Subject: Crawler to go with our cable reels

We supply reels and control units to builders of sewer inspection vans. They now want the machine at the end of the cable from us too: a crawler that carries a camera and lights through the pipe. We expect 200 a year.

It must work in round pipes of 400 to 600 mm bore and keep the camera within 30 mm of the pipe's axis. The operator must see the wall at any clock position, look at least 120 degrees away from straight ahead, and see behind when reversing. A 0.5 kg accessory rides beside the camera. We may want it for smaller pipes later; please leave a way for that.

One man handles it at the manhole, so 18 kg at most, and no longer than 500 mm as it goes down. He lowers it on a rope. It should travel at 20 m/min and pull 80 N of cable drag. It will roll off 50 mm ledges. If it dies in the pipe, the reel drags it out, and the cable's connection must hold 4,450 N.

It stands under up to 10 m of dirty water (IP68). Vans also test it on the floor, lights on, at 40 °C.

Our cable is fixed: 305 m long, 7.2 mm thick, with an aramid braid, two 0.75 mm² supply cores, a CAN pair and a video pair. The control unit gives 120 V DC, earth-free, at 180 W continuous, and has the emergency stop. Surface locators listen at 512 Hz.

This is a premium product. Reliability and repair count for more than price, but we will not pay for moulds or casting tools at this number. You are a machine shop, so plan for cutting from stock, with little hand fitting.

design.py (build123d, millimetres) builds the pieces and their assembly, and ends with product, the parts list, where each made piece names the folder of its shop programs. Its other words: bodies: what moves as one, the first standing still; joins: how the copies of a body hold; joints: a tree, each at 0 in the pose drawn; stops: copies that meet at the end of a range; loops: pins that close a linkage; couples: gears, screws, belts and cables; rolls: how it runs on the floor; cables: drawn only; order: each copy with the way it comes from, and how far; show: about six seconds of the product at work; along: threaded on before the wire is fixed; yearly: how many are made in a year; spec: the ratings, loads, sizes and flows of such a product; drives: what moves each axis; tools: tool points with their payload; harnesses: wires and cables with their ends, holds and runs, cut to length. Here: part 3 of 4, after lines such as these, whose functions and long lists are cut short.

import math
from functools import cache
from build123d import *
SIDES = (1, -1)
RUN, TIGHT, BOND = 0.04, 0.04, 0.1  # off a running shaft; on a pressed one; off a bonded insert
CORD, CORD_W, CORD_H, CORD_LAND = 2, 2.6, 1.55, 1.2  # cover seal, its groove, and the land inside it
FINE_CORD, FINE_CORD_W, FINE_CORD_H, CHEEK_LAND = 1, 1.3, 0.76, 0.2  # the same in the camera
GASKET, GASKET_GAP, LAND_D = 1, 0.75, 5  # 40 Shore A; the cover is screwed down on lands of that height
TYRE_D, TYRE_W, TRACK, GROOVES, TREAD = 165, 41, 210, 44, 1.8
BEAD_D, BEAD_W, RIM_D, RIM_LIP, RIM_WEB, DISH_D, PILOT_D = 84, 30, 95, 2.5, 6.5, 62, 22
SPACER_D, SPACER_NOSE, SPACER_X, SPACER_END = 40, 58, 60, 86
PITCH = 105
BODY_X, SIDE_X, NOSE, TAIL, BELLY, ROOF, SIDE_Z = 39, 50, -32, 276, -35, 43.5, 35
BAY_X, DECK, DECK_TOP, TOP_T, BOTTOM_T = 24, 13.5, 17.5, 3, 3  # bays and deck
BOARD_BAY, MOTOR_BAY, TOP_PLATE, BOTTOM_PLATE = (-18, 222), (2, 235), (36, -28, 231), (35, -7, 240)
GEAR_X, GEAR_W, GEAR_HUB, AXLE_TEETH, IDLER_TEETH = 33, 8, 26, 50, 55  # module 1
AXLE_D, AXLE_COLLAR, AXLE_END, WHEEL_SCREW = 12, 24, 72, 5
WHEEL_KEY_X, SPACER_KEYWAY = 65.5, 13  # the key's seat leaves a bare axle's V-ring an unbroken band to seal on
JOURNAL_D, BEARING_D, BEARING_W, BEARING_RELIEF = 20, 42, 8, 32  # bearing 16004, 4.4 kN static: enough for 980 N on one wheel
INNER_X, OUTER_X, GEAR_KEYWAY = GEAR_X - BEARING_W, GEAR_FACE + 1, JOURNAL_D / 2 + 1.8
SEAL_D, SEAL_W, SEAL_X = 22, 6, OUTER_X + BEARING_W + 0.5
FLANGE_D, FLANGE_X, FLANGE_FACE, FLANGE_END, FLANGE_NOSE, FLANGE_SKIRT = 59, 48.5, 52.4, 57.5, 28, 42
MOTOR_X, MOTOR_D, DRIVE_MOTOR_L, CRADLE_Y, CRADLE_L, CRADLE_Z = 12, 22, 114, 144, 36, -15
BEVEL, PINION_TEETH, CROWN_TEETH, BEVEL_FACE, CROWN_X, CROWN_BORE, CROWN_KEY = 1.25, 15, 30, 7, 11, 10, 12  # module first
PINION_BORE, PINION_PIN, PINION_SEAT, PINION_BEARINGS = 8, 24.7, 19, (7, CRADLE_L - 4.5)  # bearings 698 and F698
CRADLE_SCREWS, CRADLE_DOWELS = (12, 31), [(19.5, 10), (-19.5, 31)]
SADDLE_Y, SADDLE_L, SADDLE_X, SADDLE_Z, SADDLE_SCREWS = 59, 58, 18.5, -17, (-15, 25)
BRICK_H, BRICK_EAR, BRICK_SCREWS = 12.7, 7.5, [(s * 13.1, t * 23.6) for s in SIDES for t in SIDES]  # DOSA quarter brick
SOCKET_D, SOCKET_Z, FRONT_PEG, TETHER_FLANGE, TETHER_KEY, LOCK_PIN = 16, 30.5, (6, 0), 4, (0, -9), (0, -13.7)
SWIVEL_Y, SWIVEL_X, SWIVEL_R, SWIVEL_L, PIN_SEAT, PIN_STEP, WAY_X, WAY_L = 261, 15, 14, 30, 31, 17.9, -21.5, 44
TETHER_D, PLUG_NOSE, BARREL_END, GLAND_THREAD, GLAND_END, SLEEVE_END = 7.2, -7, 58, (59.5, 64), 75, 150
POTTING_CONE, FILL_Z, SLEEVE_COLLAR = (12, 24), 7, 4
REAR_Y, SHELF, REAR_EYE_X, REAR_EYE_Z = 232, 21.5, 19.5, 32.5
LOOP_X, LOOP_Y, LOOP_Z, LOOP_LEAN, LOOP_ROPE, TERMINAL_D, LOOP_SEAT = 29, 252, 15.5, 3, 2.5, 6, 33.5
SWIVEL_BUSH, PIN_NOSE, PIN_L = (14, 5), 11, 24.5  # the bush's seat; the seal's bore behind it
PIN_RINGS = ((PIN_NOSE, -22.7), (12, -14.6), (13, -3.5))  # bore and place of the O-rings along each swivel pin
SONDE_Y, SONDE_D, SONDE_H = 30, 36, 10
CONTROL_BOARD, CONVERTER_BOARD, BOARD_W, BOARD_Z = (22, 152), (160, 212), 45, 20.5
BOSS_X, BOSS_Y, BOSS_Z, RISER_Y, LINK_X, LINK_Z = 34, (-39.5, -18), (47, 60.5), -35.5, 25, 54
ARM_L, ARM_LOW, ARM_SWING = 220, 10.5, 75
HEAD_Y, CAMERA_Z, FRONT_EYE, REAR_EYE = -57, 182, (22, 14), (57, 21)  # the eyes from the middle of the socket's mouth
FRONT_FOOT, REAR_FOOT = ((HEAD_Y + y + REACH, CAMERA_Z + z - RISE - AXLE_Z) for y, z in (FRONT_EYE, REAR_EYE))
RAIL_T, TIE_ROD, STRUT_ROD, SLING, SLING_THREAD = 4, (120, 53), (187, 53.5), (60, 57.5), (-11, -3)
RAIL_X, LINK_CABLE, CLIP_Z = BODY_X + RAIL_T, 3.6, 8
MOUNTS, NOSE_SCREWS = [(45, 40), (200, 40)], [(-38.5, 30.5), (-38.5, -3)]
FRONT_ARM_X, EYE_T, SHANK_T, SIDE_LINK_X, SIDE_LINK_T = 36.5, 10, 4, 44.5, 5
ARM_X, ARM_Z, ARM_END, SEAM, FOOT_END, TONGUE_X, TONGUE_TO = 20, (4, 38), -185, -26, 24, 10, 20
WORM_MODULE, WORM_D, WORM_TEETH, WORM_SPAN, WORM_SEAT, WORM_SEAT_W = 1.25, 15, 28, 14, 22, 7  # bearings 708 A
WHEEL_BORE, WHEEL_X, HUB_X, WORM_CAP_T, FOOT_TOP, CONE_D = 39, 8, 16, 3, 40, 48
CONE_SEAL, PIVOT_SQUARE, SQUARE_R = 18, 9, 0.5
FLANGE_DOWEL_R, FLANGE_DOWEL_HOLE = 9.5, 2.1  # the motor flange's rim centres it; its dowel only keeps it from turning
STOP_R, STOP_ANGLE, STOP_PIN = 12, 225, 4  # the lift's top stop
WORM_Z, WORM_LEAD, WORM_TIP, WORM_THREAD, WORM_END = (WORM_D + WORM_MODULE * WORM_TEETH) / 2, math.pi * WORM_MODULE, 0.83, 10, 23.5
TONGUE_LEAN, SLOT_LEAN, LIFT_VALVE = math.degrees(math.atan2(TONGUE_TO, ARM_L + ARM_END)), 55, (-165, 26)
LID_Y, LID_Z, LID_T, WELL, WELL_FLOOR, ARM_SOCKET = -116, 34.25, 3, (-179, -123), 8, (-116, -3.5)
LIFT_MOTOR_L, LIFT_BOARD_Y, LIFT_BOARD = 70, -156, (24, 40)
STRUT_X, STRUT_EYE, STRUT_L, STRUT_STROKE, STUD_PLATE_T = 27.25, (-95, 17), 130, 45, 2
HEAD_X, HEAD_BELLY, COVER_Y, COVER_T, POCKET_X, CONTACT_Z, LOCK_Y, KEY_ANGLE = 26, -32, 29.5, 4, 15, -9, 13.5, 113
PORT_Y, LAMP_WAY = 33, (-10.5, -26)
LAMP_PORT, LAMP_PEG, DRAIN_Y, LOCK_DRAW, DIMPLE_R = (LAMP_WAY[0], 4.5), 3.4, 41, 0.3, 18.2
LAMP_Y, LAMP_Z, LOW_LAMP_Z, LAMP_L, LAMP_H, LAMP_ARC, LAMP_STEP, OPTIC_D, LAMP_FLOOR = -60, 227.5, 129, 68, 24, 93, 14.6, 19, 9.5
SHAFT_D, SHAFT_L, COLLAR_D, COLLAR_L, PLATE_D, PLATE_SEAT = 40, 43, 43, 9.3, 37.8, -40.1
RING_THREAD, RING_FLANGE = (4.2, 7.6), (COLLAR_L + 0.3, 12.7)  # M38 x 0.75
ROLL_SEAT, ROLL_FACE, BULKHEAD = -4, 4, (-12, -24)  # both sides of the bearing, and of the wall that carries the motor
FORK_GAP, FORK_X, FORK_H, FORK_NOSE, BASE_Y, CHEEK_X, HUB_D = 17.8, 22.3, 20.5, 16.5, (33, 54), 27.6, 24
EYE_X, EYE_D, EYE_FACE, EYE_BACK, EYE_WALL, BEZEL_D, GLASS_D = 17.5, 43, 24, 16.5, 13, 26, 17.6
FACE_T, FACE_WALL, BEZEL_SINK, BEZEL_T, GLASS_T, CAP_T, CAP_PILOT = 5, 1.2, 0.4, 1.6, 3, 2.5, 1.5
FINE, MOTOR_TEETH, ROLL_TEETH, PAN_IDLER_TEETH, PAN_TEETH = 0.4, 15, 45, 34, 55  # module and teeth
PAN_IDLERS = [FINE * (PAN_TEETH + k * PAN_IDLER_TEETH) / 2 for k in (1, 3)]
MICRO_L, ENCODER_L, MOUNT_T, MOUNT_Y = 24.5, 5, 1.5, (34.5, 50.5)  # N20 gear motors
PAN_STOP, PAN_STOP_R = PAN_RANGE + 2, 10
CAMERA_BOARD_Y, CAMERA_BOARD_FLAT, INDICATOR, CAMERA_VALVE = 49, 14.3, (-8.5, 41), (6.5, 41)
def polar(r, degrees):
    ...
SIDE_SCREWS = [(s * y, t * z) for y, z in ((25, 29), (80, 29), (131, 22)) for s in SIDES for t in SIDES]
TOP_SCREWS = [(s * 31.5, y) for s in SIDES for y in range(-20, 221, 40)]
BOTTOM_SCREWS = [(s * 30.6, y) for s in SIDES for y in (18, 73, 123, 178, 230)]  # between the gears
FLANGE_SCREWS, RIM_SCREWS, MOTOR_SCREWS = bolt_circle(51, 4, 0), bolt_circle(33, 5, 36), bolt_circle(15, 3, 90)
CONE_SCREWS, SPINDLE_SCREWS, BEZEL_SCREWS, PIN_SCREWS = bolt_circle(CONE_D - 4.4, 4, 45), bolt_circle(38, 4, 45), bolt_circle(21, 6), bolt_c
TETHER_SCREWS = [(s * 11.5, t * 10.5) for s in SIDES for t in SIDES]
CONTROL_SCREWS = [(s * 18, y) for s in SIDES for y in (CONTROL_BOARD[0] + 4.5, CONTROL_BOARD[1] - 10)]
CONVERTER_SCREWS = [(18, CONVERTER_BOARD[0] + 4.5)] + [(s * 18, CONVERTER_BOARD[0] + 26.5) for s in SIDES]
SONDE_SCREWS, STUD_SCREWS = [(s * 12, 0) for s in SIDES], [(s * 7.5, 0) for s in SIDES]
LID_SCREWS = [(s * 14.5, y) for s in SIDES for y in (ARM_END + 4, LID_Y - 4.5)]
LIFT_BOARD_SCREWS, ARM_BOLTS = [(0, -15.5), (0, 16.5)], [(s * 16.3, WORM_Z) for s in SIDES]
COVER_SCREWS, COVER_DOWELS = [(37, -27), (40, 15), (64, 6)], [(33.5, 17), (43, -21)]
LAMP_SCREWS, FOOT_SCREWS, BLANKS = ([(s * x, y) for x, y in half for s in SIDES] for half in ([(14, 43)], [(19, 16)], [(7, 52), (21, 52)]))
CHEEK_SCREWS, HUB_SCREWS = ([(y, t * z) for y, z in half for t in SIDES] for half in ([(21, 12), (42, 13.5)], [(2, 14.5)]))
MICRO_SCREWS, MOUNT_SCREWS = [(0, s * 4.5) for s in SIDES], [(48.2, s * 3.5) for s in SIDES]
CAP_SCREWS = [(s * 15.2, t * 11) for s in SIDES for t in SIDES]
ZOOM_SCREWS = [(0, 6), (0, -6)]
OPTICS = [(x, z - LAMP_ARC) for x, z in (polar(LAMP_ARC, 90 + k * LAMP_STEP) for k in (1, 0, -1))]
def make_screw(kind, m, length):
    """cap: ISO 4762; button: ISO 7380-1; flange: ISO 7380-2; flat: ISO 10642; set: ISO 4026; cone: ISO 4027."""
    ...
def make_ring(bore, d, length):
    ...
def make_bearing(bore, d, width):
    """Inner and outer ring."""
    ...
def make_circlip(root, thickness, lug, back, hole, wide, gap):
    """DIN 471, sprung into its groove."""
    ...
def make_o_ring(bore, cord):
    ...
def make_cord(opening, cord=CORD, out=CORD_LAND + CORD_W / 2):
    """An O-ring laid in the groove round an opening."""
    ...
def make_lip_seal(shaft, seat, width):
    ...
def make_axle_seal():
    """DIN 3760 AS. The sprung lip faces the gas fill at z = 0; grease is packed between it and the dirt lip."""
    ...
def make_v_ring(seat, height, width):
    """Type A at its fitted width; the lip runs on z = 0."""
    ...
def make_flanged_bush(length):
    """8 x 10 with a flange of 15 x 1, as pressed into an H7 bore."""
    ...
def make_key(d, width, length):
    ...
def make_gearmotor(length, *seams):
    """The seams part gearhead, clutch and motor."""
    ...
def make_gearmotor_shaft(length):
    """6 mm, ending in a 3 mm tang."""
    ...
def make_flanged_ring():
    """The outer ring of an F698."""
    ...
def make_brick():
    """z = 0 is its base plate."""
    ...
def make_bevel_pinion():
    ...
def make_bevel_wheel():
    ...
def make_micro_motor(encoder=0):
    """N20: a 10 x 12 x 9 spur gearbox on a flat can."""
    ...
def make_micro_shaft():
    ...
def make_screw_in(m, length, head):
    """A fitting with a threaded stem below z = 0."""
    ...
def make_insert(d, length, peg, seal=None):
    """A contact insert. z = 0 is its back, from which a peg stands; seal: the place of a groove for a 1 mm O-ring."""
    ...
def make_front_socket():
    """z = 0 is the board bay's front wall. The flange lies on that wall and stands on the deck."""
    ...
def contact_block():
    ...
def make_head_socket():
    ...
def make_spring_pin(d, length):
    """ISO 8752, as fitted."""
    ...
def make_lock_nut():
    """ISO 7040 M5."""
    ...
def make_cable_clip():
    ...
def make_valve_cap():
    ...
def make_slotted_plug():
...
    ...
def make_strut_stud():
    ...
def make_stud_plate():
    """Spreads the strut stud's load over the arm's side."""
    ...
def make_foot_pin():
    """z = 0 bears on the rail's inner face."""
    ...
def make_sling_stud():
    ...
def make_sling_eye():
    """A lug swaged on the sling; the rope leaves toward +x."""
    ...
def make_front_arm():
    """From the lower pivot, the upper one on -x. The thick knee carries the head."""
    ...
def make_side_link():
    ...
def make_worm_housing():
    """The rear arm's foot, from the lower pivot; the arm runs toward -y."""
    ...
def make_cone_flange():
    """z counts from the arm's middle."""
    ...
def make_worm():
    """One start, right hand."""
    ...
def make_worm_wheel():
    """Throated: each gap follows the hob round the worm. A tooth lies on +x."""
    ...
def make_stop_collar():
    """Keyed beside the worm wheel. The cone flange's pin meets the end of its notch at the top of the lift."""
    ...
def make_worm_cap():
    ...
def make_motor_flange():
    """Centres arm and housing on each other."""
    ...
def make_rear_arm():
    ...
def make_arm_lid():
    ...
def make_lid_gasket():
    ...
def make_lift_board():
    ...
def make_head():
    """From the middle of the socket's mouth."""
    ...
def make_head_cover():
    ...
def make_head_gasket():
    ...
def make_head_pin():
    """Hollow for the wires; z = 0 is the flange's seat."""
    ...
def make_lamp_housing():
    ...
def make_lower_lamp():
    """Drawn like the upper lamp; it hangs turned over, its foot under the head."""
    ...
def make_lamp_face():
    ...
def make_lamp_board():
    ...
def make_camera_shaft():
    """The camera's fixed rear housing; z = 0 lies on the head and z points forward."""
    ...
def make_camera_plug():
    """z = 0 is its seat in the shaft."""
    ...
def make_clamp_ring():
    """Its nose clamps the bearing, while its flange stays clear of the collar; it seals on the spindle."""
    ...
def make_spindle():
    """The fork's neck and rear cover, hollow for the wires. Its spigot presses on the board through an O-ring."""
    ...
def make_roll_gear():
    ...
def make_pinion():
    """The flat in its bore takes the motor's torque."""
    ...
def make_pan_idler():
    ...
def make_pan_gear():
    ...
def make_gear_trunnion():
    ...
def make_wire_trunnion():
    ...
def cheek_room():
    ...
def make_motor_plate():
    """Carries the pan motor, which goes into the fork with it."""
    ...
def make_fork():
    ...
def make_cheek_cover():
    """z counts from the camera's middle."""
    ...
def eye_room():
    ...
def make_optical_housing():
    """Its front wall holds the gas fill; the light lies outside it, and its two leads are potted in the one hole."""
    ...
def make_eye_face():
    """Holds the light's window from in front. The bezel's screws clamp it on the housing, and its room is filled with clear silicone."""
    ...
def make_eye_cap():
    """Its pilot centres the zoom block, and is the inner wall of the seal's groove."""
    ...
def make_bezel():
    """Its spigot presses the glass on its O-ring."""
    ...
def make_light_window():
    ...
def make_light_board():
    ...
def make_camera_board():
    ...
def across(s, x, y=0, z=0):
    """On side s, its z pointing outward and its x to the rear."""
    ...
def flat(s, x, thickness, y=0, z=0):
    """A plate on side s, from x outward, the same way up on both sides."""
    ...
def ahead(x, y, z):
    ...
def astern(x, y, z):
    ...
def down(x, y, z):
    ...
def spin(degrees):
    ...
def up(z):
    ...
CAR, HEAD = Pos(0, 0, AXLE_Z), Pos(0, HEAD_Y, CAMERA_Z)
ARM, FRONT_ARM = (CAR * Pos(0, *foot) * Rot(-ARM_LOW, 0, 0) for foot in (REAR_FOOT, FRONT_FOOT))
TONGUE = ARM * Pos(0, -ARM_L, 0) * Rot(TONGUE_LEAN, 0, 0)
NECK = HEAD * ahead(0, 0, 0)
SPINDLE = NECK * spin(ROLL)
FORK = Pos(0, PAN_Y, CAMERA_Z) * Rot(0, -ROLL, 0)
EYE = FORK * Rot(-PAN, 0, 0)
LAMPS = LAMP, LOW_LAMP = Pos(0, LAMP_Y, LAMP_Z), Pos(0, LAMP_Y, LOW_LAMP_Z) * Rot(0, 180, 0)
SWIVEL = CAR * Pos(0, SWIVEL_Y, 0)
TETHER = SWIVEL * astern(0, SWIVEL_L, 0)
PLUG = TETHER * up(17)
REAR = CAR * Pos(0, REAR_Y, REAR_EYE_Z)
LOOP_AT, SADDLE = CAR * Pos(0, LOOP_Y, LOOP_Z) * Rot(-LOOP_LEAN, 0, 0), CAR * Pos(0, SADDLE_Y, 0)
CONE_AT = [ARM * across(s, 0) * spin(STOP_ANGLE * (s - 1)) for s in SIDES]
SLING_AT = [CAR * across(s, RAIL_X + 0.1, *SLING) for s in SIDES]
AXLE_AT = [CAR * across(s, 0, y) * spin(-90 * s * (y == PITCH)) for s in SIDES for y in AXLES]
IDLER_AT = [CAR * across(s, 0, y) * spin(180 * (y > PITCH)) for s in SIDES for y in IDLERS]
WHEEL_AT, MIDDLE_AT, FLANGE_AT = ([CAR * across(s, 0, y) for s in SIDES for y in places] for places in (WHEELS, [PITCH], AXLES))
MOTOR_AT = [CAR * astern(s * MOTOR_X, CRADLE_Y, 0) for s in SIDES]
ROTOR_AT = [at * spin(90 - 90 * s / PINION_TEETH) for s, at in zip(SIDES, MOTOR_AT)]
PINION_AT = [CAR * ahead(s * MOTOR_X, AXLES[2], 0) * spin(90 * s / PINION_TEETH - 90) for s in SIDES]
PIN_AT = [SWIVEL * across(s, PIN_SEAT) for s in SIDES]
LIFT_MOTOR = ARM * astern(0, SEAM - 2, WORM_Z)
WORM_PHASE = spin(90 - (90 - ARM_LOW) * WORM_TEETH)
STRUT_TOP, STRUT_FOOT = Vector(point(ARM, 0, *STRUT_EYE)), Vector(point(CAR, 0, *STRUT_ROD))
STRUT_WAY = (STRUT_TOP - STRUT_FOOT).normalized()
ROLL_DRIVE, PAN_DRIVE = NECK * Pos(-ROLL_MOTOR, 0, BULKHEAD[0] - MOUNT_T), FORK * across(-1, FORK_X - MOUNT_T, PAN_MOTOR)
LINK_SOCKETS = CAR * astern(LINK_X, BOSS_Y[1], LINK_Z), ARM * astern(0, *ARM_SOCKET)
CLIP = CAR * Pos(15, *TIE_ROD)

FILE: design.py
PIVOT_END = SIDE_LINK_X + SIDE_LINK_T + 0.2

if __name__ == "__main__":
    screw, ring, o_ring, key, lip_seal, bush, screw_in = map(cache, (make_screw, make_ring, make_o_ring, make_key, make_lip_seal, make_flanged_bush, lambda m, length, *head: make_screw_in(m, length, head)))

    def copies(piece, places):
        return [place * piece for place in places]

    axle_inner, axle_outer = make_bearing(JOURNAL_D, BEARING_D, BEARING_W)
    worm_inner, worm_outer = make_bearing(8, WORM_SEAT, WORM_SEAT_W)
    pinion_inner, pinion_outer = make_bearing(PINION_BORE, PINION_SEAT, 6)
    pan_inner, pan_outer = make_bearing(8, 12, 2.5)
    roll_inner, roll_outer = make_ring(20, 27.4, 8), make_ring(27.8, 36, 8)
    axle_bearings = [at * up(x) for x in (INNER_X, OUTER_X) for at in AXLE_AT]
    worm_bearings = [ARM * astern(0, y, WORM_Z) for y in (-WORM_SPAN - WORM_SEAT_W, WORM_SPAN)]
    pan_bearings = [FORK * across(s, FORK_X - 2.5) for s in SIDES]
    board_screws = CONTROL_SCREWS + CONVERTER_SCREWS
    squeeze = (GASKET - GASKET_GAP) / 2
    assembly = Compound(children=[
        CAR * make_body(),  # Body-1
        *copies(axle_outer, axle_bearings),  # Axle bearing outer
        *copies(axle_inner, axle_bearings),  # Axle bearing inner
        *copies(make_axle(), AXLE_AT[:2] + AXLE_AT[3:5]),  # Axle
        *copies(make_drive_axle(), AXLE_AT[2::3]),  # Drive axle
        *copies(make_axle_gear(), [at * up(GEAR_X) for at in AXLE_AT]),  # Axle gear
        *[at * up(GEAR_X + GEAR_W / 2) * key(JOURNAL_D, 4, 7) for at in AXLE_AT],  # Gear key
        *[at * up(WHEEL_KEY_X) * key(AXLE_D, 4, 10) for at in WHEEL_AT],  # Wheel key
        *copies(make_idler_pin(), IDLER_AT),  # Idler pin
        *copies(make_idler(), [at * up(GEAR_X + 0.5) for at in IDLER_AT]),  # Idler
        *[at * up(GEAR_X + 0.1) * ring(8 + RUN, 12 + TIGHT, GEAR_W) for at in IDLER_AT],  # Idler bush
        *copies(make_cord(gear_room()), [CAR * across(s, BODY_X - CORD_H / 2, PITCH) for s in SIDES]),  # Side seal
        *copies(make_side_plate(), [CAR * Pos(0, PITCH, 0) * spin(90 - 90 * s) for s in SIDES]),  # Side plate
        *[CAR * across(s, SIDE_X - 3.6, PITCH + y, z) * screw("cap", 3, 12) for s in SIDES for y, z in SIDE_SCREWS],  # Side screw
        *copies(make_axle_seal(), [at * up(SEAL_X) for at in FLANGE_AT]),  # Axle seal
        *[at * up(FLANGE_X - FINE_CORD_H / 2) * o_ring(BEARING_D, FINE_CORD) for at in FLANGE_AT],  # Flange seal
        *copies(make_axle_flange(), WHEEL_AT),  # Axle flange
        *copies(make_middle_flange(), MIDDLE_AT),  # Middle flange
        *[at * Pos(u, v, FLANGE_FACE) * screw("flat", 3, 8) for at in FLANGE_AT for u, v in FLANGE_SCREWS],  # Flange screw
        *copies(make_v_ring(FLANGE_NOSE, 4, SPACER_NOSE - FLANGE_FACE), [at * down(0, 0, SPACER_NOSE) for at in WHEEL_AT]),  # V-ring
        *copies(make_v_ring(AXLE_D, 3, 4.5), [at * up(FLANGE_END) for at in MIDDLE_AT]),  # Middle V-ring
        *[at * up(CROWN_X + 1 + CROWN_KEY / 2) * key(CROWN_BORE, 3, CROWN_KEY) for at in AXLE_AT[2::3]],  # Bevel key
        *copies(make_bevel_wheel(), [at * up(MOTOR_X) for at in AXLE_AT[2::3]]),  # Bevel wheel
        *[at * up(CROWN_X - 1) * make_circlip(9.6, 1, 3.3, 1.8, 1.5, 3, 2) for at in AXLE_AT[2::3]],  # Bevel circlip
        CAR * Pos(0, CRADLE_Y, 0) * make_motor_cradle(),  # Motor cradle-1
        *copies(make_gearmotor(DRIVE_MOTOR_L, -64, -38), MOTOR_AT),  # Drive motor
        *copies(make_gearmotor_shaft(12.3), ROTOR_AT),  # Drive motor shaft
        *[at * Pos(u, v, 4) * screw("cap", 2, 8) for at in MOTOR_AT for u, v in MOTOR_SCREWS],  # Motor screw
        *copies(make_pinion_shaft(), ROTOR_AT),  # Pinion shaft
        *copies(pinion_outer, [at * up(PINION_BEARINGS[0]) for at in MOTOR_AT]),  # Shaft bearing outer
        *copies(pinion_inner, [at * up(PINION_BEARINGS[0]) for at in MOTOR_AT]),  # Shaft bearing inner
        *copies(make_flanged_ring(), [at * up(PINION_BEARINGS[1]) for at in MOTOR_AT]),  # Pinion bearing outer
        *copies(pinion_inner, [at * up(PINION_BEARINGS[1]) for at in MOTOR_AT]),  # Pinion bearing inner
        SADDLE * make_motor_saddle(),  # Motor saddle-1
        *[SADDLE * Pos(0, y, DECK_TOP) * screw("button", 3, 10) for y in SADDLE_SCREWS],  # Saddle screw
        SADDLE * up(SADDLE_Z) * make_brick(),  # Supply brick-1
        *[SADDLE * down(x, y, SADDLE_Z - BRICK_EAR) * screw("cap", 3, 12) for x, y in BRICK_SCREWS],  # Brick screw
        *copies(make_bevel_pinion(), PINION_AT),  # Bevel pinion
        *[at * across(1, 0, 0, PINION_PIN) * make_spring_pin(3, 14) for at in PINION_AT],  # Pinion pin
        CAR * up(BELLY + BOTTOM_T + CORD_H / 2) * make_cord(bay(MOTOR_BAY)),  # Bottom seal-1
        CAR * up(BELLY) * make_bottom_plate(),  # Bottom plate-1
        *[CAR * down(x, y, BELLY) * screw("flat", 3, 8) for x, y in BOTTOM_SCREWS],  # Bottom screw
        *[CAR * Pos(0, CRADLE_Y + y, DECK_TOP) * screw("button", 4, 12) for y in CRADLE_SCREWS],  # Cradle screw
        *[CAR * Pos(x, CRADLE_Y + y, DECK_TOP - 8) * ring(0, 3, 8) for x, y in CRADLE_DOWELS],  # Cradle dowel
        *[CAR * Pos(x, y, DECK_TOP) * ring(3.2, 6, BOARD_Z - DECK_TOP) for x, y in board_screws],  # Board spacer
        CAR * up(BOARD_Z) * make_control_board(),  # Control board-1
        CAR * up(BOARD_Z) * make_converter_board(),  # Converter board-1
        *[CAR * Pos(x, y, BOARD_Z + 1.6) * screw("button", 3, 8) for x, y in board_screws],  # Board screw
        CAR * ahead(0, BOARD_BAY[0], SOCKET_Z) * make_front_socket(),  # Front socket-1
        CAR * up(ROOF - CORD_H / 2) * make_cord(bay(BOARD_BAY)),  # Top seal-1
        CAR * up(ROOF) * make_top_plate(),  # Top plate-1
        *[CAR * Pos(x, y, ROOF + TOP_T) * screw("flat", 3, 8) for x, y in TOP_SCREWS],  # Top screw
        CAR * Pos(0, SONDE_Y, ROOF + TOP_T) * make_sonde(),  # Sonde-1
        CAR * Pos(0, SONDE_Y, ROOF + TOP_T + 0.6) * o_ring(30, 1.5),  # Sonde seal-1
        *[CAR * down(x, SONDE_Y + y, ROOF) * screw("button", 3, 8) for x, y in SONDE_SCREWS],  # Sonde screw
        REAR * make_rear_housing(),  # Rear housing-1
        *[REAR * astern(s * REAR_EYE_X, 0.4, 0) * o_ring(14, 1) for s in SIDES],  # Rear seal
        REAR * astern(0, 12, 0) * screw("flat", 4, 16),  # Rear screw-1
        *copies(ring(0, 13 - BOND, 8.5), [REAR * astern(REAR_EYE_X, 1.2, 0), LAMP * astern(0, LAMP_L - 10.8, 0)]),  # Rear camera
        REAR * astern(-REAR_EYE_X, 3.7, 0) * make_rear_light(),  # Rear light-1
        *copies(ring(0, 15.9, 2), [*(REAR * astern(s * REAR_EYE_X, 10, 0) for s in SIDES), LAMP * astern(0, LAMP_L - 2, 0)]),  # Rear window
        LOOP_AT * make_lowering_loop(),  # Lowering loop-1
        *copies(make_loop_terminal(), [LOOP_AT * Pos(s * LOOP_X, 0, 0) for s in SIDES]),  # Loop terminal
        *[LOOP_AT * across(s, LOOP_SEAT) * screw("cap", 3, 12) for s in SIDES],  # Loop screw
        SWIVEL * make_swivel_block(),  # Swivel block-1
        *copies(make_swivel_pin(), PIN_AT),  # Swivel pin
        *[SWIVEL * across(-s, -SWIVEL_X) * ring(12, SWIVEL_BUSH[0] + 2 * TIGHT, SWIVEL_BUSH[1]) for s in SIDES],  # Swivel bush
        *[at * up(z) * o_ring(d - 1.8, 1) for at in PIN_AT for d, z in PIN_RINGS[:1]],  # Swivel nose seal
        *[at * up(z) * o_ring(d - 1.8, 1) for at in PIN_AT for d, z in PIN_RINGS[1:2]],  # Swivel seal
        *[at * up(z) * o_ring(d - 1.8, 1) for at in PIN_AT for d, z in PIN_RINGS[2:]],  # Swivel pin seal
        *[at * Pos(u, v, 3) * screw("flat", 2, 6) for at in PIN_AT for u, v in PIN_SCREWS],  # Swivel screw
        PIN_AT[0] * up(3) * screw_in(8, 6, (12, 0), (12, 2), (9, 2), (9, 6, 0.6), (0, 6)),  # Fill valve-1
        PIN_AT[1] * up(3) * screw("set", 8, 6),  # Tail plug-1
        CAR * astern(WAY_X, TAIL, 0) * make_slotted_plug(),  # Slotted plug-1
        TETHER * up(-0.6) * o_ring(16, 1.5),  # Socket seal-1
        TETHER * make_tether_socket(),  # Tether socket-1
        *[TETHER * Pos(u, v, TETHER_FLANGE) * screw("cap", 3, 10) for u, v in TETHER_SCREWS],  # Socket screw
        TETHER * Pos(*LOCK_PIN) * make_lock_pin(),  # Lock pin-1
        TETHER * make_socket_insert(),  # Socket insert-1
        PLUG * make_plug_barrel(),  # Plug barrel-1
        PLUG * Pos(*TETHER_KEY, -5.5) * ring(0, 2, 8),  # Plug key-1
        PLUG * make_plug_insert(),  # Plug insert-1
        PLUG * make_potting(),  # Potting-1
        *[PLUG * across(s, 9, 0, FILL_Z) * screw("set", 3, 3) for s in SIDES],  # Potting plug
        PLUG * up(GLAND_THREAD[1] - 1.15) * o_ring(7, 1.5),  # Jacket seal-1
        PLUG * make_tether_sleeve(),  # Tether sleeve-1
        PLUG * make_gland_nut(),  # Gland nut-1
        PLUG * up(-3.5) * o_ring(12.2, 1),  # Plug seal-1
        PLUG * make_plug_nut(),  # Plug nut-1
        *copies(make_spacer(), WHEEL_AT),  # Spacer
        *copies(make_rim(), [at * up(TRACK / 2) * Rot(turn, 0, 0) for at in WHEEL_AT for turn in (180, 0)]),  # Rim
        *copies(make_tyre(), [at * up(TRACK / 2) for at in WHEEL_AT]),  # Tyre
        *[at * Pos(u, v, TRACK / 2 + RIM_WEB) * screw("cap", 4, 20) for at in WHEEL_AT for u, v in RIM_SCREWS],  # Rim screw
        *[at * up(AXLE_END + 9) * screw("cap", WHEEL_SCREW, 16) for at in WHEEL_AT],  # Wheel screw
        CAR * make_front_block(),  # Front block-1
        CAR * astern(0, NOSE - 2, SOCKET_Z) * make_insert(SOCKET_D, 10, FRONT_PEG, 6),  # Front plug-1
        CAR * astern(0, NOSE + 4, SOCKET_Z) * o_ring(14.2, 1),  # Front seal-1
        CAR * Pos(0, RISER_Y, BOSS_Z[1]) * screw("set", 5, 4),  # Riser plug-1
        CAR * Pos(0, RISER_Y + 2, BOSS_Z[1]) * make_rest_pad(),  # Rest pad-1
        CAR * across(1, BOSS_X, RISER_Y + 1, LINK_Z) * screw("set", 6, 4),  # Way plug-1
        *copies(screw_in(8 - BOND, 6, (11, 0), (11, 3), (8, 3), (8, 9), (0, 9)), LINK_SOCKETS),  # Link socket
        *[at * up(-3.5) * Rot(90 * s, 0, 0) * up(7 - BOND / 2) * screw("set", 3, 3) for s, at in zip(SIDES, LINK_SOCKETS)],  # Link socket screw
        CAR * make_cheek(),  # Left cheek-1
        CAR * make_right_cheek(),  # Right cheek-1
        *[CAR * across(s, SIDE_X, *at) * screw("flat", 4, 16) for s in SIDES for at in NOSE_SCREWS],  # Nose screw
        *copies(make_rail(), [CAR * flat(s, BODY_X, RAIL_T) for s in SIDES]),  # Rail
        *[CAR * across(s, RAIL_X, *at) * screw("button", 4, 10) for at in [STRUT_ROD] + MOUNTS for s in SIDES],  # Rail screw
        *copies(make_sling_stud(), [CAR * across(s, RAIL_X, *SLING) for s in SIDES]),  # Sling stud
        *copies(make_sling_eye(), SLING_AT),  # Sling eye
        *copies(make_lock_nut(), [CAR * across(-s, -BODY_X, *SLING) for s in SIDES]),  # Sling nut
        CAR * across(1, 0, *TIE_ROD) * make_tie_rod(),  # Tie rod-1
        CLIP * make_cable_clip(),  # Cable clip-1
        CAR * across(1, 0, *STRUT_ROD) * make_strut_rod(),  # Strut rod-1
        *[CAR * across(s, STRUT_X + 2.2, *STRUT_ROD) * ring(6.1, 9, 9.5) for s in SIDES],  # Strut sleeve
        *copies(make_foot_pin(), [CAR * across(s, BODY_X, *FRONT_FOOT) for s in SIDES]),  # Foot pin
        *[CAR * across(s, RAIL_X, *TIE_ROD) * screw("button", 5, 10) for s in SIDES],  # Rod screw
        *[CAR * across(s, RAIL_X, *FRONT_FOOT) * screw("button", 4, 8) for s in SIDES],  # Foot screw
        CAR * across(1, 0, *REAR_FOOT) * make_pivot_shaft(),  # Pivot shaft-1
        CAR * across(1, 0, *REAR_FOOT) * key(12, 4, 2 * HUB_X),  # Pivot key-1
        CAR * across(1, 0, *REAR_FOOT) * make_worm_wheel(),  # Worm wheel-1
        *copies(make_stop_collar(), [CAR * across(s, WHEEL_X, *REAR_FOOT) for s in SIDES]),  # Stop collar
        ARM * make_worm_housing(),  # Worm housing-1
        *copies(make_cone_flange(), CONE_AT),  # Cone flange
        *[at * Pos(*polar(STOP_R, STOP_ANGLE), HUB_X - 5) * ring(0, STOP_PIN, 12) for at in CONE_AT],  # Lift stop
        *[ARM * across(s, 18.05) * o_ring(WHEEL_BORE - 1.8, 1) for s in SIDES],  # Cone ring
        *[ARM * across(s, 20) * ring(12, 14 + 2 * TIGHT, 15) for s in SIDES],  # Cone bush
        *[ARM * across(s, BODY_X - 3.2) * lip_seal(12, CONE_SEAL, 3) for s in SIDES],  # Cone seal
        *[ARM * across(s, ARM_X + 3, *at) * screw("cap", 2, 8) for s in SIDES for at in CONE_SCREWS],  # Cone screw
        ARM * astern(0, 0, WORM_Z) * WORM_PHASE * make_worm(),  # Worm-1
        *copies(worm_outer, worm_bearings),  # Worm bearing outer
        *copies(worm_inner, worm_bearings),  # Worm bearing inner
        ARM * astern(0, FOOT_END, WORM_Z) * make_worm_cap(),  # Worm cap-1
        ARM * astern(0, FOOT_END - 1.4, WORM_Z) * o_ring(WORM_SEAT - 1.8, 1),  # Cap ring-1
        *[ARM * astern(x, FOOT_END + WORM_CAP_T, z) * screw("cap", 3, 60) for x, z in ARM_BOLTS],  # Arm bolt
        ARM * astern(0, SEAM + 0.4, WORM_Z) * o_ring(24.2, 1),  # Seam ring-1
        LIFT_MOTOR * make_motor_flange(),  # Motor flange-1
        LIFT_MOTOR * Pos(0, -FLANGE_DOWEL_R, 0.5) * ring(0, 2, 6),  # Flange dowel-1
        LIFT_MOTOR * make_gearmotor(LIFT_MOTOR_L, -38),  # Lift motor-1
        LIFT_MOTOR * WORM_PHASE * make_gearmotor_shaft(10),  # Lift motor shaft-1
        *[LIFT_MOTOR * Pos(u, v, 4) * screw("flat", 2, 8) for u, v in MOTOR_SCREWS],  # Lift motor screw
        ARM * make_rear_arm(),  # Rear arm-1
        ARM * Pos(0, LIFT_BOARD_Y, WELL_FLOOR + 4) * make_lift_board(),  # Lift board-1
        *[ARM * Pos(x, LIFT_BOARD_Y + y, WELL_FLOOR + 5.6) * screw("cap", 2, 5) for x, y in LIFT_BOARD_SCREWS],  # Lift board screw
        ARM * up(LID_Z - squeeze) * make_lid_gasket(),  # Lid gasket-1
        ARM * up(LID_Z + GASKET_GAP) * make_arm_lid(),  # Arm lid-1
        *[ARM * Pos(x, y, LID_Z + GASKET_GAP + LID_T) * screw("button", 3, 8) for x, y in LID_SCREWS],  # Lid screw
        *copies(make_valve_cap(), [ARM * across(1, ARM_X, *LIFT_VALVE), FORK * Pos(*CAMERA_VALVE, FORK_H)]),  # Gas valve
        *copies(make_stud_plate(), [ARM * across(s, ARM_X, *STRUT_EYE) for s in SIDES]),  # Stud plate
        *[ARM * across(s, ARM_X + STUD_PLATE_T, *STRUT_EYE) * Pos(*at) * screw("flat", 2, 6) for s in SIDES for at in STUD_SCREWS],  # Stud plate screw
        *copies(make_strut_stud(), [ARM * across(s, ARM_X + STUD_PLATE_T, *STRUT_EYE) for s in SIDES]),  # Strut stud
        *[ARM * across(s, STRUT_X + 2.2, *STRUT_EYE) * screw("button", 4, 6) for s in SIDES],  # Strut screw
        *copies(make_strut_tube(), [Plane(STRUT_TOP + (s * STRUT_X, 0, 0), (1, 0, 0), -STRUT_WAY).location for s in SIDES]),  # Strut tube
        *copies(make_strut_piston(), [Plane(STRUT_FOOT + (s * STRUT_X, 0, 0), (1, 0, 0), STRUT_WAY).location for s in SIDES]),  # Strut piston
        *copies(make_front_arm(), [FRONT_ARM * across(1, s * FRONT_ARM_X) for s in SIDES]),  # Front arm
        *[FRONT_ARM * across(s, FRONT_ARM_X - SHANK_T / 2) * ring(8, 10 + 2 * TIGHT, SHANK_T) for s in SIDES],  # Foot bush
        *[HEAD * across(-s, EYE_T / 2 - FRONT_ARM_X, *FRONT_EYE) * bush(10) for s in SIDES],  # Arm bush
        *copies(make_side_link(), [ARM * flat(s, SIDE_LINK_X, SIDE_LINK_T) for s in SIDES]),  # Side link
        *[ARM * across(-s, -SIDE_LINK_X, y) * bush(5.5) for s in SIDES for y in (0, -ARM_L)],  # Link bush
        *[at * across(s, x, *eye) * screw("flange", 5, 8) for at, x, eye in ((CAR, PIVOT_END, REAR_FOOT), (HEAD, PIVOT_END, REAR_EYE), (HEAD, FRONT_ARM_X + EYE_T / 2 + 0.2, FRONT_EYE)) for s in SIDES],  # Pivot screw
        HEAD * make_head(),  # Head-1
        *copies(make_head_pin(), [HEAD * across(s, POCKET_X, *REAR_EYE) for s in SIDES]),  # Head pin
        *[HEAD * across(s, POCKET_X - 7, *REAR_EYE) * o_ring(8.2, 1) for s in SIDES],  # Head pin seal
        *copies(make_head_gasket(), [HEAD * flat(s, HEAD_X - COVER_T - GASKET + squeeze, GASKET) for s in SIDES]),  # Head gasket
        *copies(make_head_cover(), [HEAD * flat(s, HEAD_X - COVER_T, COVER_T) for s in SIDES]),  # Head cover
        *[HEAD * across(s, HEAD_X, *at) * screw("button", 3, 8) for s in SIDES for at in COVER_SCREWS],  # Cover screw
        *[HEAD * across(s, HEAD_X - 8, *at) * ring(0, 3, 8) for s in SIDES for at in COVER_DOWELS],  # Cover dowel
        *copies(make_arm_stud(), [HEAD * across(s, HEAD_X, *FRONT_EYE) for s in SIDES]),  # Arm stud
        *copies(make_link_stud(), [HEAD * across(s, HEAD_X, *REAR_EYE) for s in SIDES]),  # Link stud
        *copies(screw("set", 8, 4), [HEAD * astern(LAMP_WAY[0], 63, LAMP_WAY[1]), TONGUE * ahead(0, -9.25, 0)]),  # Head plug
        HEAD * Pos(0, SHAFT_L + 0.2, 0) * make_head_socket(),  # Head socket-1
        HEAD * Pos(0, PORT_Y, 28) * make_insert(10, 3, (0, -LAMP_PEG)),  # Lamp socket-1
        HEAD * Pos(*LAMP_PORT, HEAD_BELLY) * ring(0, 5 - BOND, 1.8),  # Lower lamp socket-1
        HEAD * down(*LAMP_PORT, HEAD_BELLY) * ring(0, 5 - BOND, 4),  # Lower lamp plug-1
        *copies(screw("cone", 5, 6), [HEAD * across(s, DIMPLE_R + LOCK_DRAW + 5 / 8 + 6, LOCK_Y) for s in SIDES]),  # Lock screw
        LAMP * make_lamp_housing(),  # Lamp housing-1
        HEAD * down(0, PORT_Y, 37) * make_insert(10, 6, (0, -LAMP_PEG), 4.6),  # Lamp plug-1
        HEAD * Pos(0, PORT_Y, 32.4) * o_ring(8.2, 1),  # Lamp seal-1
        *[HEAD * Pos(x, y, LAMP_Z - CAMERA_Z + 5.5) * screw("cap", 3, 25) for x, y in LAMP_SCREWS],  # Lamp screw
        *[LAMP * Pos(x, y, 11 - x ** 2 / (2 * LAMP_ARC + LAMP_H)) * screw("set", 3, 3) for x, y in BLANKS],  # Blanking screw
        LOW_LAMP * make_lower_lamp(),  # Lower lamp-1

        HEAD * Pos(*LAMP_PORT, HEAD_BELLY + 0.4) * o_ring(5.2, 1),  # Lower lamp seal-1
        *[HEAD * down(x, y, HEAD_BELLY - 4) * screw("flat", 3, 10) for x, y in FOOT_SCREWS],  # Lower lamp screw
        *copies(make_lamp_board(), [at * ahead(0, LAMP_FLOOR, 0) for at in LAMPS]),  # Lamp board
        *copies(make_lamp_face(), [at * ahead(0, 2, 0) for at in LAMPS]),  # Lamp face
        *copies(make_optic(), [at * astern(x, 0, z) for at in LAMPS for x, z in OPTICS]),  # Optic
        NECK * make_camera_shaft(),  # Camera shaft-1
        NECK * up(-SHAFT_L - 0.9) * make_cord(contact_block(), out=CORD_W / 2),  # Shaft seal-1
        NECK * spin(KEY_ANGLE) * across(1, 17.9, 0, ROLL_SEAT - 2.5) * ring(0, 3, 5),  # Shaft key-1
        NECK * up(PLATE_SEAT) * make_camera_plug(),  # Camera plug-1
        NECK * up(BULKHEAD[1] - 3) * make_slip_ring(),  # Slip ring-1
        NECK * up(BULKHEAD[1] - 1) * ring(0, 6 - BOND, 18),  # Slip ring rotor-1
        NECK * up(ROLL_SEAT) * roll_outer,  # Roll bearing outer-1
        NECK * up(ROLL_SEAT) * roll_inner,  # Roll bearing inner-1
        NECK * make_clamp_ring(),  # Clamp ring-1
        NECK * up(10.2) * o_ring(23.7, 1.5),  # Roll seal-1
        NECK * up(RING_THREAD[1] + 0.65) * o_ring(36.6, 1),  # Clamp seal-1
        SPINDLE * make_spindle(),  # Spindle-1
        NECK * up(ROLL_SEAT - 1.2) * make_circlip(19, 1.2, 4, 2.6, 2, 4, 3.6),  # Spindle circlip-1
        NECK * up(BULKHEAD[0] + 1) * make_roll_gear(),  # Roll gear-1
        NECK * up(BULKHEAD[0] + 1.3) * ring(13 - TIGHT, 14 + TIGHT, 4),  # Roll slip clutch-1
        ROLL_DRIVE * make_micro_motor(),  # Roll motor-1
        PAN_DRIVE * make_micro_motor(ENCODER_L),  # Pan motor-1
        ROLL_DRIVE * make_micro_shaft(),  # Roll motor shaft-1
        PAN_DRIVE * make_micro_shaft(),  # Pan motor shaft-1
        *[at * Pos(u, v, MOUNT_T) * screw("flat", 1.6, 3) for at in (ROLL_DRIVE, PAN_DRIVE) for u, v in MICRO_SCREWS],  # Camera motor screw
        FORK * across(-1, FORK_X - MOUNT_T) * make_motor_plate(),  # Motor plate-1
        *[FORK * across(-1, FORK_X, *at) * screw("flat", 1.6, 5) for at in MOUNT_SCREWS],  # Motor plate screw
        *copies(make_pinion(), [ROLL_DRIVE * up(MOUNT_T + 0.7), PAN_DRIVE * up(MOUNT_T + 0.3)]),  # Pinion
        FORK * make_fork(),  # Fork-1
        FORK * ahead(0, BASE_Y[1] - 0.4, 0) * o_ring(31.2, 1),  # Spindle seal-1
        *[FORK * astern(x, BASE_Y[1] + 2, z) * screw("flat", 2, 6) for x, z in SPINDLE_SCREWS],  # Spindle screw
        FORK * ahead(0, CAMERA_BOARD_Y + 1, 0) * make_camera_board(),  # Camera board-1
        FORK * ahead(0, CAMERA_BOARD_Y + 1 + FINE_CORD_H / 2, 0) * o_ring(28.8, 1),  # Board cushion-1
        FORK * Pos(*INDICATOR, FORK_H) * screw_in(5, 5, (13.5, 0), (13, 1.5), (9.5, 4), (0, 4)),  # Indicator-1
        FORK * Pos(*INDICATOR, FORK_H + 4) * ring(0, 7.5, 0.8),  # Indicator lens-1
        *copies(pan_outer, pan_bearings),  # Pan bearing outer
        *copies(pan_inner, pan_bearings),  # Pan bearing inner
        *[FORK * across(-1, FORK_X - 2.5, y) * ring(0, 3, 6) for y in PAN_IDLERS],  # Pan pin
        *copies(make_pan_idler(), [FORK * across(-1, FORK_X + 0.3, y) * spin(turn) for y, turn in zip(PAN_IDLERS, (180 / PAN_IDLER_TEETH, 0))]),  # Pan idler
        FORK * across(-1, 0) * make_gear_trunnion(),  # Gear trunnion-1
        FORK * across(-1, FORK_X + 0.3) * ring(7 - TIGHT, 8 + TIGHT, 3),  # Pan slip clutch-1
        FORK * across(-1, FORK_X + 0.3) * make_pan_gear(),  # Pan gear-1
        FORK * across(1, FORK_X - 6, PAN_STOP_R) * ring(0, 3, 6),  # Pan stop-1
        FORK * across(1, 0) * make_wire_trunnion(),  # Wire trunnion-1
        *[FORK * across(s, FORK_X - 3.4) * o_ring(7.8, 1) for s in SIDES],  # Pan seal
        *[FORK * across(s, FORK_X - 2.8) * ring(8.2, 10.9, 0.2) for s in SIDES],  # Pan seal washer
        *copies(make_cord(cheek_room(), FINE_CORD, CHEEK_LAND + FINE_CORD_W / 2), [FORK * across(s, FORK_X - FINE_CORD_H / 2) for s in SIDES]),  # Cheek seal
        *copies(make_cheek_cover(), [FORK * across(s, 0) for s in SIDES]),  # Cheek cover
        *[FORK * across(s, FORK_X + 2.4, *at) * screw("cap", 2, 6) for s in SIDES for at in CHEEK_SCREWS],  # Cheek screw
        *[FORK * across(s, FORK_X + 2, *at) * screw("cap", 1.6, 6) for s in SIDES for at in HUB_SCREWS],  # Hub screw
        EYE * make_optical_housing(),  # Optical housing-1
        EYE * ahead(0, FACE_T + 0.4 - EYE_FACE, 0) * o_ring(15.4, 1),  # Window seal-1
        EYE * ahead(0, FACE_T - EYE_FACE, 0) * ring(0, GLASS_D, GLASS_T),  # Window-1
        EYE * ahead(0, BEZEL_SINK - EYE_FACE, 0) * make_bezel(),  # Bezel-1
        *[EYE * ahead(x, BEZEL_SINK - BEZEL_T - EYE_FACE, z) * screw("flat", 1.6, 10) for x, z in BEZEL_SCREWS],  # Bezel screw
        EYE * make_eye_face(),  # Eye face-1
        EYE * ahead(0, FACE_WALL + 1.5 - EYE_FACE, 0) * make_light_window(),  # Light window-1
        EYE * ahead(0, FACE_T - EYE_FACE, 0) * make_light_board(),  # Light board-1
        EYE * make_zoom_block(),  # Zoom block-1
        EYE * astern(0, EYE_BACK - FINE_CORD_H / 2, 0) * make_cord(eye_room(), FINE_CORD, FINE_CORD_W / 2),  # Eye seal-1
        EYE * astern(0, EYE_BACK, 0) * make_eye_cap(),  # Eye cap-1
        *[EYE * astern(x, EYE_BACK + CAP_T, z) * screw("flat", 1.6, 6) for x, z in CAP_SCREWS],  # Eye cap screw
        *[EYE * astern(x, EYE_BACK + CAP_T, z) * screw("flat", 2, 8) for x, z in ZOOM_SCREWS],  # Zoom screw
    ])


# ---------------------------------------------------------------- Product

def of(name, *numbers):
    return [f"{name}-{n}" for n in numbers or (1,)]


def run(name, count, batch=0):
    """Copies of one piece, count at a time."""
    return of(name, *range(batch * count + 1, (batch + 1) * count + 1))


def each(names, *numbers):
    return [copy for name in names.split(", ") for copy in of(name, *numbers)]


def made(names, material, finish, **more):
    return {name: {"folder": name.lower().replace(" ", "_"), "material": material, "finish": finish, **more} for name in names.split(", ")}


def bought(names, what, material=None, finish=None, grams=None, **more):
    """Screws and pins to ISO are of A2. Screws go in with medium thread lock."""
    kind = {"material": material, "finish": finish, "grams": grams} if material else {"material": SHEET, "finish": "stainless steel"} if what.startswith("ISO") else {}
    return {name: {"bought": what, **kind, **more} for name in names.split(", ")}


def bearing(name, what, outer, inner):
    """With the grams of each ring."""
    return bought(f"{name} outer", what, "bearing steel", "ground steel", outer) | bought(f"{name} inner", what, "bearing steel", "ground steel", inner)


def thread(male, d, pitch, z0, z1, at=(0, 0)):
    return {"male": male, "d": d, "pitch": pitch, "from": [*at, z0], "to": [*at, z1]}


def put(names, source, travel=40, **more):
    return {"put": [names] if isinstance(names, str) else names, "from": list(source), "travel": travel, **more}


def group(name, steps, source, travel=40):
    return [{"group": name, "steps": [{"put": [steps[0]]}, *steps[1:]]}, put("@" + name, source, travel)]


def moved(name, steps, *path):
    return [{"group": name, "steps": [{"put": [steps[0]]}, *steps[1:]]}, {"put": ["@" + name], "path": list(path)}]


def hinge(name, on, moves, at, axis=(1, 0, 0), **more):
    return {"name": name, "type": "hinge", "on": on, "moves": moves, "at": at, "axis": list(axis), **more}


ALUMINIUM, STAINLESS, SHEET, NITRILE = "aluminium 6061-T6", "stainless steel 303", "stainless steel 304", "rubber NBR"
DRIVE_MOTOR = "brushless planetary gear motor 22 mm, 48 V 50 W, 66:1, 90 rpm at 45 V, 2.2 N m (3.3 peak), Hall sensors, with an electromagnetic clutch of 0.15 N m between motor and gearhead"
LIFT_GEARMOTOR = "planetary gear motor 22 mm, 12 V 6 W, 157:1, 30 rpm, 0.8 N m (1.1 peak), encoder"
CAMERA_MOTOR = "N20 spur gear motor 10 x 12 with a 3 mm D-shaft, 12 V 1 W, 380:1, 64 rpm, 0.125 N m (0.25 peak)"
SLIP_RING = "capsule slip ring 10 mm, 8 circuits, 1.5 A"
GAS_SPRING = "gas spring with eyes 4/12, stroke 45, length 130, 75 N"
MOTOR_THREADS = [thread(False, 2, 0.4, 0, -5, at) for at in MOTOR_SCREWS]
MICRO_THREADS = [thread(False, 1.6, 0.35, 0, -2.2, at) for at in MICRO_SCREWS]
pieces = {
    **made("Body, Side plate, Motor cradle, Rim, Rear housing, Front block, Left cheek, Right cheek, Worm housing, Cone flange, Worm cap, Motor flange, Rear arm, Head, Head cover, "
           "Lamp housing, Lower lamp, Fork, Cheek cover, Optical housing, Eye cap, Eye face, Motor saddle", ALUMINIUM, "aluminium"),
    **made("Top plate", ALUMINIUM, "black anodised aluminium"),
    **made("Lamp face", ALUMINIUM, "grey anodised aluminium"),
    **made("Axle, Drive axle", "stainless steel 420", "stainless steel"),  # bar QT800
    **made("Loop terminal", "stainless steel 316", "stainless steel"),
    **made("Axle flange, Middle flange, Spacer, Swivel block, Swivel pin, Tie rod, Strut rod, Pivot shaft, Arm stud, Link stud, Strut stud, Foot pin, Head pin, "
           "Spindle, Pan gear, Gear trunnion, Wire trunnion, Pinion, Bezel", STAINLESS, "stainless steel"),
    **made("Sling stud", STAINLESS, "stainless steel", threads=[thread(True, 5, 0.8, *SLING_THREAD)]),
    **made("Tether socket", STAINLESS, "stainless steel", threads=[thread(True, 24, 1.5, 7, 17)]),
    **made("Plug barrel", STAINLESS, "stainless steel", threads=[thread(True, 12, 1, *GLAND_THREAD)]),
    **made("Gland nut", STAINLESS, "stainless steel", threads=[thread(False, 12, 1, BARREL_END, GLAND_THREAD[1] + 0.5)]),
    **made("Plug nut", STAINLESS, "stainless steel", threads=[thread(False, 24, 1.5, -9, 1)]),
    **made("Camera shaft", STAINLESS, "stainless steel", threads=[thread(False, 38, 0.75, *RING_THREAD)]),
    **made("Clamp ring", STAINLESS, "stainless steel", threads=[thread(True, 38, 0.75, ROLL_FACE, RING_THREAD[1])]),
    **made("Bottom plate, Arm lid, Rail, Front arm, Side link, Motor plate, Stud plate", SHEET, "stainless steel"),
    **made("Axle gear, Idler, Worm, Stop collar", "steel C45", "steel"),
    **made("Pinion shaft, Idler pin", "alloy steel 42CrMo4", "steel"),
    **made("Roll gear, Pan idler", "brass C360", "brass"),
    **made("Lid gasket, Head gasket", NITRILE, "black rubber"),
    **made("Light window", "PC", "clear"),
    **made("Control board, Converter board, Lift board, Camera board", "FR4", "green plastic"),
    **made("Lamp board, Light board", "FR4", "white plastic"),
    **bought("Side screw, Brick screw, Loop screw", "ISO4762 M3x12"), **bought("Socket screw", "ISO4762 M3x10"), **bought("Arm bolt", "ISO4762 M3x60"), **bought("Lamp screw", "ISO4762 M3x25"),
    **bought("Motor screw, Cone screw", "ISO4762 M2x8"), **bought("Cheek screw", "ISO4762 M2x6"), **bought("Lift board screw", "ISO4762 M2x5"),
    **bought("Hub screw", "ISO4762 M1.6x6"), **bought("Rim screw", "ISO4762 M4x20"), **bought("Wheel screw", "ISO4762 M5x16"),
    **bought("Cradle screw", "ISO7380 M4x12"), **bought("Saddle screw", "ISO7380 M3x10"), **bought("Board screw, Lid screw, Cover screw, Sonde screw", "ISO7380 M3x8"),
    **bought("Rail screw", "ISO7380 M4x10"), **bought("Strut screw", "ISO7380 M4x6"), **bought("Rod screw", "ISO7380 M5x10"), **bought("Foot screw", "ISO7380 M4x8"),
    **bought("Top screw, Bottom screw, Flange screw", "ISO10642 M3x8"), **bought("Lower lamp screw", "ISO10642 M3x10"), **bought("Rear screw, Nose screw", "ISO10642 M4x16"),
    **bought("Swivel screw, Spindle screw, Stud plate screw", "ISO10642 M2x6"), **bought("Lift motor screw", "ISO10642 M2x8"),
    **bought("Zoom screw", "countersunk sealing screw M2x8 with an O-ring under its head, A2", SHEET, "stainless steel", 0.2, threads=[thread(True, 2, 0.4, -1.3, -8)]),
    **{name: bought(name, f"countersunk screw M1.6x{length} to ISO 7046, A2", SHEET, "stainless steel", grams, threads=[thread(True, 1.6, 0.35, -0.7, -length)])[name]
       for name, length, grams in (("Camera motor screw", 3, 0.06), ("Motor plate screw", 5, 0.08), ("Eye cap screw", 6, 0.09), ("Bezel screw", 10, 0.14))},
    **bought("Blanking screw, Link socket screw, Potting plug", "ISO4026 M3x3"), **bought("Riser plug", "ISO4026 M5x4"),
    **bought("Lock screw", "cone point set screw M5x6 to ISO 4027, A2", SHEET, "stainless steel", 0.5, threads=[thread(True, 5, 0.8, 0, -4.1)]),
    **bought("Head plug", "ISO4026 M8x4"), **bought("Way plug", "ISO4026 M6x4"), **bought("Tail plug", "ISO4026 M8x6"),
    **bought("Slotted plug", "slotted screw plug M8x6, A2", SHEET, "stainless steel", 3.3, threads=[thread(True, 8, 1.25, 0, -6)]),
    **bought("Lock pin", "smooth spring plunger 3 x 7.5 to press in, A2", SHEET, "stainless steel", 0.3),
    **bought("Pivot screw", "flanged button head screw M5x8, A2", SHEET, "stainless steel", 2.6, threads=[thread(True, 5, 0.8, 0, -8)]),
    **bought("Flange dowel", "ISO2338 2x6"), **bought("Pan pin, Pan stop", "ISO2338 3x6"), **bought("Shaft key", "ISO2338 3x5"), **bought("Sling nut", "ISO7040 M5"),
    **bought("Cradle dowel, Cover dowel", "ISO2338 3x8"), **bought("Lift stop", "ISO2338 4x12"), **bought("Plug key", "ISO2338 2x8"),
    **bearing("Axle bearing", "ball bearing 16004, 20 x 42 x 8", 34, 15), **bearing("Shaft bearing", "ball bearing 698, 8 x 19 x 6", 5, 2.2),
    **bearing("Pinion bearing", "flanged ball bearing F698, 8 x 19 x 6, flange 22", 6.2, 2.2),
    **bearing("Worm bearing", "angular contact ball bearing 708 A, 8 x 22 x 7", 8.5, 3.5),
    **bought("Worm wheel", "throated worm wheel module 1.25, 28 teeth, one start right hand, centres 25, CuSn12Ni", "phosphor bronze", "bronze", 95),
    **bought("Roll slip clutch", "tolerance ring 13 x 14 x 4, slips at 0.7 N m", "stainless spring steel 301", "stainless steel", 0.2),
    **bought("Pan slip clutch", "tolerance ring 7 x 8 x 3, slips at 0.7 N m", "stainless spring steel 301", "stainless steel", 0.1),
    **bought("Pan seal washer", "shim washer 8.2 x 10.9 x 0.2, A2", SHEET, "stainless steel", 0.06),
    **bought("Lowering loop", "stainless wire rope 7x19, 2.5 mm, breaks at 3.2 kN", "stainless steel 316", "stainless steel", 11, flexible=True),
    **bought("Sling eye", "swaged eye lug for coated wire rope 4/5, A4", "stainless steel 316", "stainless steel", 3.5),
    **bought("Supply brick", "isolated DC/DC converter, cased quarter brick with leads, 43 to 160 V in, 48 V 200 W out, trimmed to 45 V, input fuse, reverse diode and surge clamp", "aluminium", "black plastic", 75),
    **bought("Pan bearing outer, Pan bearing inner", "ball bearing MR128, 8 x 12 x 2.5", "bearing steel", "ground steel", 0.4),
    **bought("Roll bearing outer, Roll bearing inner", "crossed roller ring RB2008, 20 x 36 x 8", "bearing steel", "ground steel", 20),
    **bought("Gear key", "parallel key DIN6885 A 4 x 4 x 7", "steel C45", "steel", 0.8), **bought("Wheel key", "parallel key DIN6885 A 4 x 4 x 10, A4", "stainless steel 316", "stainless steel", 1.1),
    **bought("Bevel key", "parallel key DIN6885 A 3 x 3 x 12", "steel C45", "steel", 0.8), **bought("Pivot key", "parallel key DIN6885 A 4 x 4 x 32", "steel C45", "steel", 3.9),
    **bought("Bevel circlip", "shaft circlip DIN 471 10 x 1, groove 9.6 x 1.1", "spring steel", "blackened steel", 0.3, flexible=True),
    **bought("Spindle circlip", "shaft circlip DIN 471 20 x 1.2, groove 19 x 1.3", "spring steel", "blackened steel", 1.3, flexible=True),
    **bought("Idler bush", "sintered bronze bush 8 x 12 x 8", "sintered bronze", "bronze", 3.4),
    **bought("Cone bush", "plain polymer bush 12 x 14 x 15", "acetal (POM)", "dark grey plastic", 0.9), **bought("Foot bush", "plain polymer bush 8 x 10 x 4", "acetal (POM)", "dark grey plastic", 0.2),
    **bought("Swivel bush", "plain polymer bush 12 x 14 x 5, for use under water, 75 MPa static", "filled PPS with solid lubricant", "dark grey plastic", 0.3),
    **bought("Arm bush", "flanged plain bush 8 x 10 x 10, flange 15, plastic", "filled pa6 with solid lubricant", "dark grey plastic", 0.6),
    **bought("Link bush", "flanged plain bush 8 x 10 x 5.5, flange 15, plastic", "filled pa6 with solid lubricant", "dark grey plastic", 0.37),
    **bought("Board spacer", "spacer sleeve 3.2 x 6 x 3", "PA6", "white plastic", 0.1), **bought("Strut sleeve", "spacer sleeve 6.1 x 9 x 9.5, A2", SHEET, "stainless steel", 2.6),
    **bought("Side seal", "O-ring 205 x 2", NITRILE, "black rubber", 2.5), **bought("Top seal", "O-ring 180 x 2", NITRILE, "black rubber", 2.2), **bought("Bottom seal", "O-ring 177 x 2", NITRILE, "black rubber", 2.1),
    **bought("Rear seal", "ORING 14x1"), **bought("Swivel seal", "ORING 10.2x1"), **bought("Swivel nose seal", "ORING 9.2x1"), **bought("Socket seal", "ORING 16x1.5"), **bought("Plug seal", "ORING 12.2x1"),
    **bought("Cone ring", "ORING 37.2x1"), **bought("Cap ring", "ORING 20.2x1"), **bought("Swivel pin seal", "ORING 11.2x1"), **bought("Board cushion", "ORING 28.8x1"),
    **bought("Shaft seal", "O-ring 15 x 2", NITRILE, "black rubber", 0.2), **bought("Cheek seal", "O-ring 49 x 1", NITRILE, "black rubber", 0.15), **bought("Eye seal", "O-ring 33 x 1", NITRILE, "black rubber", 0.1),
    **bought("Spindle seal", "ORING 31.2x1"), **bought("Front seal", "ORING 14.2x1"), **bought("Seam ring", "ORING 24.2x1"), **bought("Head pin seal, Lamp seal", "ORING 8.2x1"),
    **bought("Sonde seal", "ORING 30x1.5"), **bought("Clamp seal", "ORING 36.6x1"), **bought("Lower lamp seal", "ORING 5.2x1"),
    **bought("Roll seal", "ORING 23.7x1.5"), **bought("Pan seal", "ORING 7.8x1"), **bought("Window seal", "ORING 15.4x1"),
    **bought("Cone seal", "rotary shaft seal 12 x 18 x 3, pressure lip, 5 bar", NITRILE, "black rubber", 1), **bought("Flange seal", "ORING 42x1"),
    **bought("Axle seal", "rotary shaft seal 12 x 22 x 6, sprung pressure lip and dirt lip, 5 bar", NITRILE, "black rubber", 3.6), **bought("Middle V-ring", "V-ring seal V-12A", NITRILE, "black rubber", 0.5),
    **bought("Cable clip", "cable clip 3.6 with a tie for a 10 mm rod", "PA6", "black plastic", 0.7), **bought("V-ring", "V-ring seal V-28A", NITRILE, "black rubber", 2), **bought("Rest pad", "self-adhesive rubber buffer 12 x 3", NITRILE, "black rubber", 0.4),
    **bought("Tyre", "foam-filled tyre 165 x 41, lug tread with silicon carbide grit bonded in, out over both shoulders", "rubber NR", "black rubber", 380),
    **bought("Drive motor", DRIVE_MOTOR, "steel", "blackened steel", 255, threads=MOTOR_THREADS), **bought("Drive motor shaft", DRIVE_MOTOR, "steel", "steel", 4),
    **bought("Lift motor", LIFT_GEARMOTOR, "steel", "blackened steel", 135, threads=MOTOR_THREADS), **bought("Lift motor shaft", LIFT_GEARMOTOR, "steel", "steel", 3),
    **bought("Roll motor", CAMERA_MOTOR, "steel", "steel", 10, threads=MICRO_THREADS), **bought("Roll motor shaft", CAMERA_MOTOR, "steel", "steel", 0.4),
    **bought("Pan motor", CAMERA_MOTOR + ", encoder", "steel", "steel", 11, threads=MICRO_THREADS), **bought("Pan motor shaft", CAMERA_MOTOR + ", encoder", "steel", "steel", 0.4),
    **bought("Bevel pinion", "bevel gear module 1.25, 15 teeth, hardened", "steel C45", "steel", 17),
    **bought("Pinion pin", "slotted spring pin ISO 8752 3 x 14, heavy duty, 6.32 kN", "spring steel", "blackened steel", 0.5, flexible=True),
    **bought("Bevel wheel", "bevel gear module 1.25, 30 teeth, hardened", "steel C45", "steel", 42),
    **bought("Strut tube", GAS_SPRING, "stainless steel 316", "black paint", 32), **bought("Strut piston", GAS_SPRING, "stainless steel 316", "chrome", 11),
    **bought("Slip ring", SLIP_RING, "PBT-GF30", "black plastic", 3), **bought("Slip ring rotor", SLIP_RING, "PBT-GF30", "black plastic", 1),
    **bought("Front socket", "sealed flanged socket insert 16 mm, 6 contacts, 3 A", "PBT-GF30", "black plastic", 3), **bought("Front plug", "sealed keyed plug insert 16 mm, 6 contacts, 3 A", "PBT-GF30", "black plastic", 4),
    **bought("Potting", "two-part epoxy socketing resin", "epoxy resin", "black plastic", 1.5), **bought("Jacket seal", "ORING 7x1.5"),
    **bought("Tether sleeve", "tapered bend relief sleeve with a gland collar, for 7 mm cable, 85 Shore A", "rubber CR", "black rubber", 6),
    **bought("Socket insert", "sealed keyed socket insert 14 mm with a collar, 6 contacts, 200 V 5 A", "PBT-GF30", "black plastic", 3), **bought("Plug insert", "keyed plug insert 10 mm with a collar, 6 contacts, 200 V 5 A", "PBT-GF30", "black plastic", 2),
    **bought("Head socket", "sealed spring contact block 16 x 12, 6 contacts, 3 A", "PBT-GF30", "black plastic", 1.5), **bought("Camera plug", "sealed keyed contact plate 38 mm, 6 contacts, 3 A", "PBT-GF30", "black plastic", 5),
    **bought("Lamp socket", "sealed keyed contact insert 10 mm, 4 contacts, 2 A", "PBT-GF30", "black plastic", 0.5), **bought("Lamp plug", "sealed keyed spring contact insert 10 mm, 4 contacts, 2 A", "PBT-GF30", "black plastic", 1),
    **bought("Lower lamp socket", "sealed concentric contact 5 mm, 2 poles, 1 A", "PBT-GF30", "black plastic", 0.1), **bought("Lower lamp plug", "sealed concentric spring contact 5 mm, 2 poles, 1 A", "PBT-GF30", "black plastic", 0.2),
    **bought("Link socket", "sealed push-in panel connector M8 with leads, 6 pins, 30 V 2 A", "brass", "nickel", 5),
    **bought("Fill valve", "gas fill valve M8 with its O-ring and cap", SHEET, "stainless steel", 6, threads=[thread(True, 8, 1.25, 0, -6)]),
    **bought("Gas valve", "gas fill valve M5 with its O-ring and knurled cap", SHEET, "stainless steel", 3, threads=[thread(True, 5, 0.8, 0, -5)]),
    **bought("Indicator", "sealed LED indicator M5, red, 20 mA", SHEET, "stainless steel", 3, threads=[thread(True, 5, 0.8, 0, -5)]),
    **bought("Indicator lens", "sealed LED indicator M5, red, 20 mA", "PC", "#e8202a plastic", 0.1),
    **bought("Sonde", "potted sonde coil 512 Hz, 12 V 0.1 A", "epoxy and ferrite", "black plastic", 35, threads=[thread(False, 3, 0.5, 0, 6, at) for at in SONDE_SCREWS]),
    **bought("Rear camera", "colour camera module 13 mm, 12 V 0.5 W", "PC", "black plastic", 3), **bought("Rear light", "three-LED module 13 mm, 12 V 1.2 W", "aluminium", "white plastic", 2),
    **bought("Zoom block", "colour zoom camera block, 12 V 2 W", "PC and glass", "#2a2450 plastic", 22,
             threads=[{"male": False, "d": 2, "pitch": 0.4, "from": [x, EYE_BACK - CAP_PILOT, z], "to": [x, EYE_BACK - CAP_PILOT - 5, z]} for x, z in ZOOM_SCREWS]),
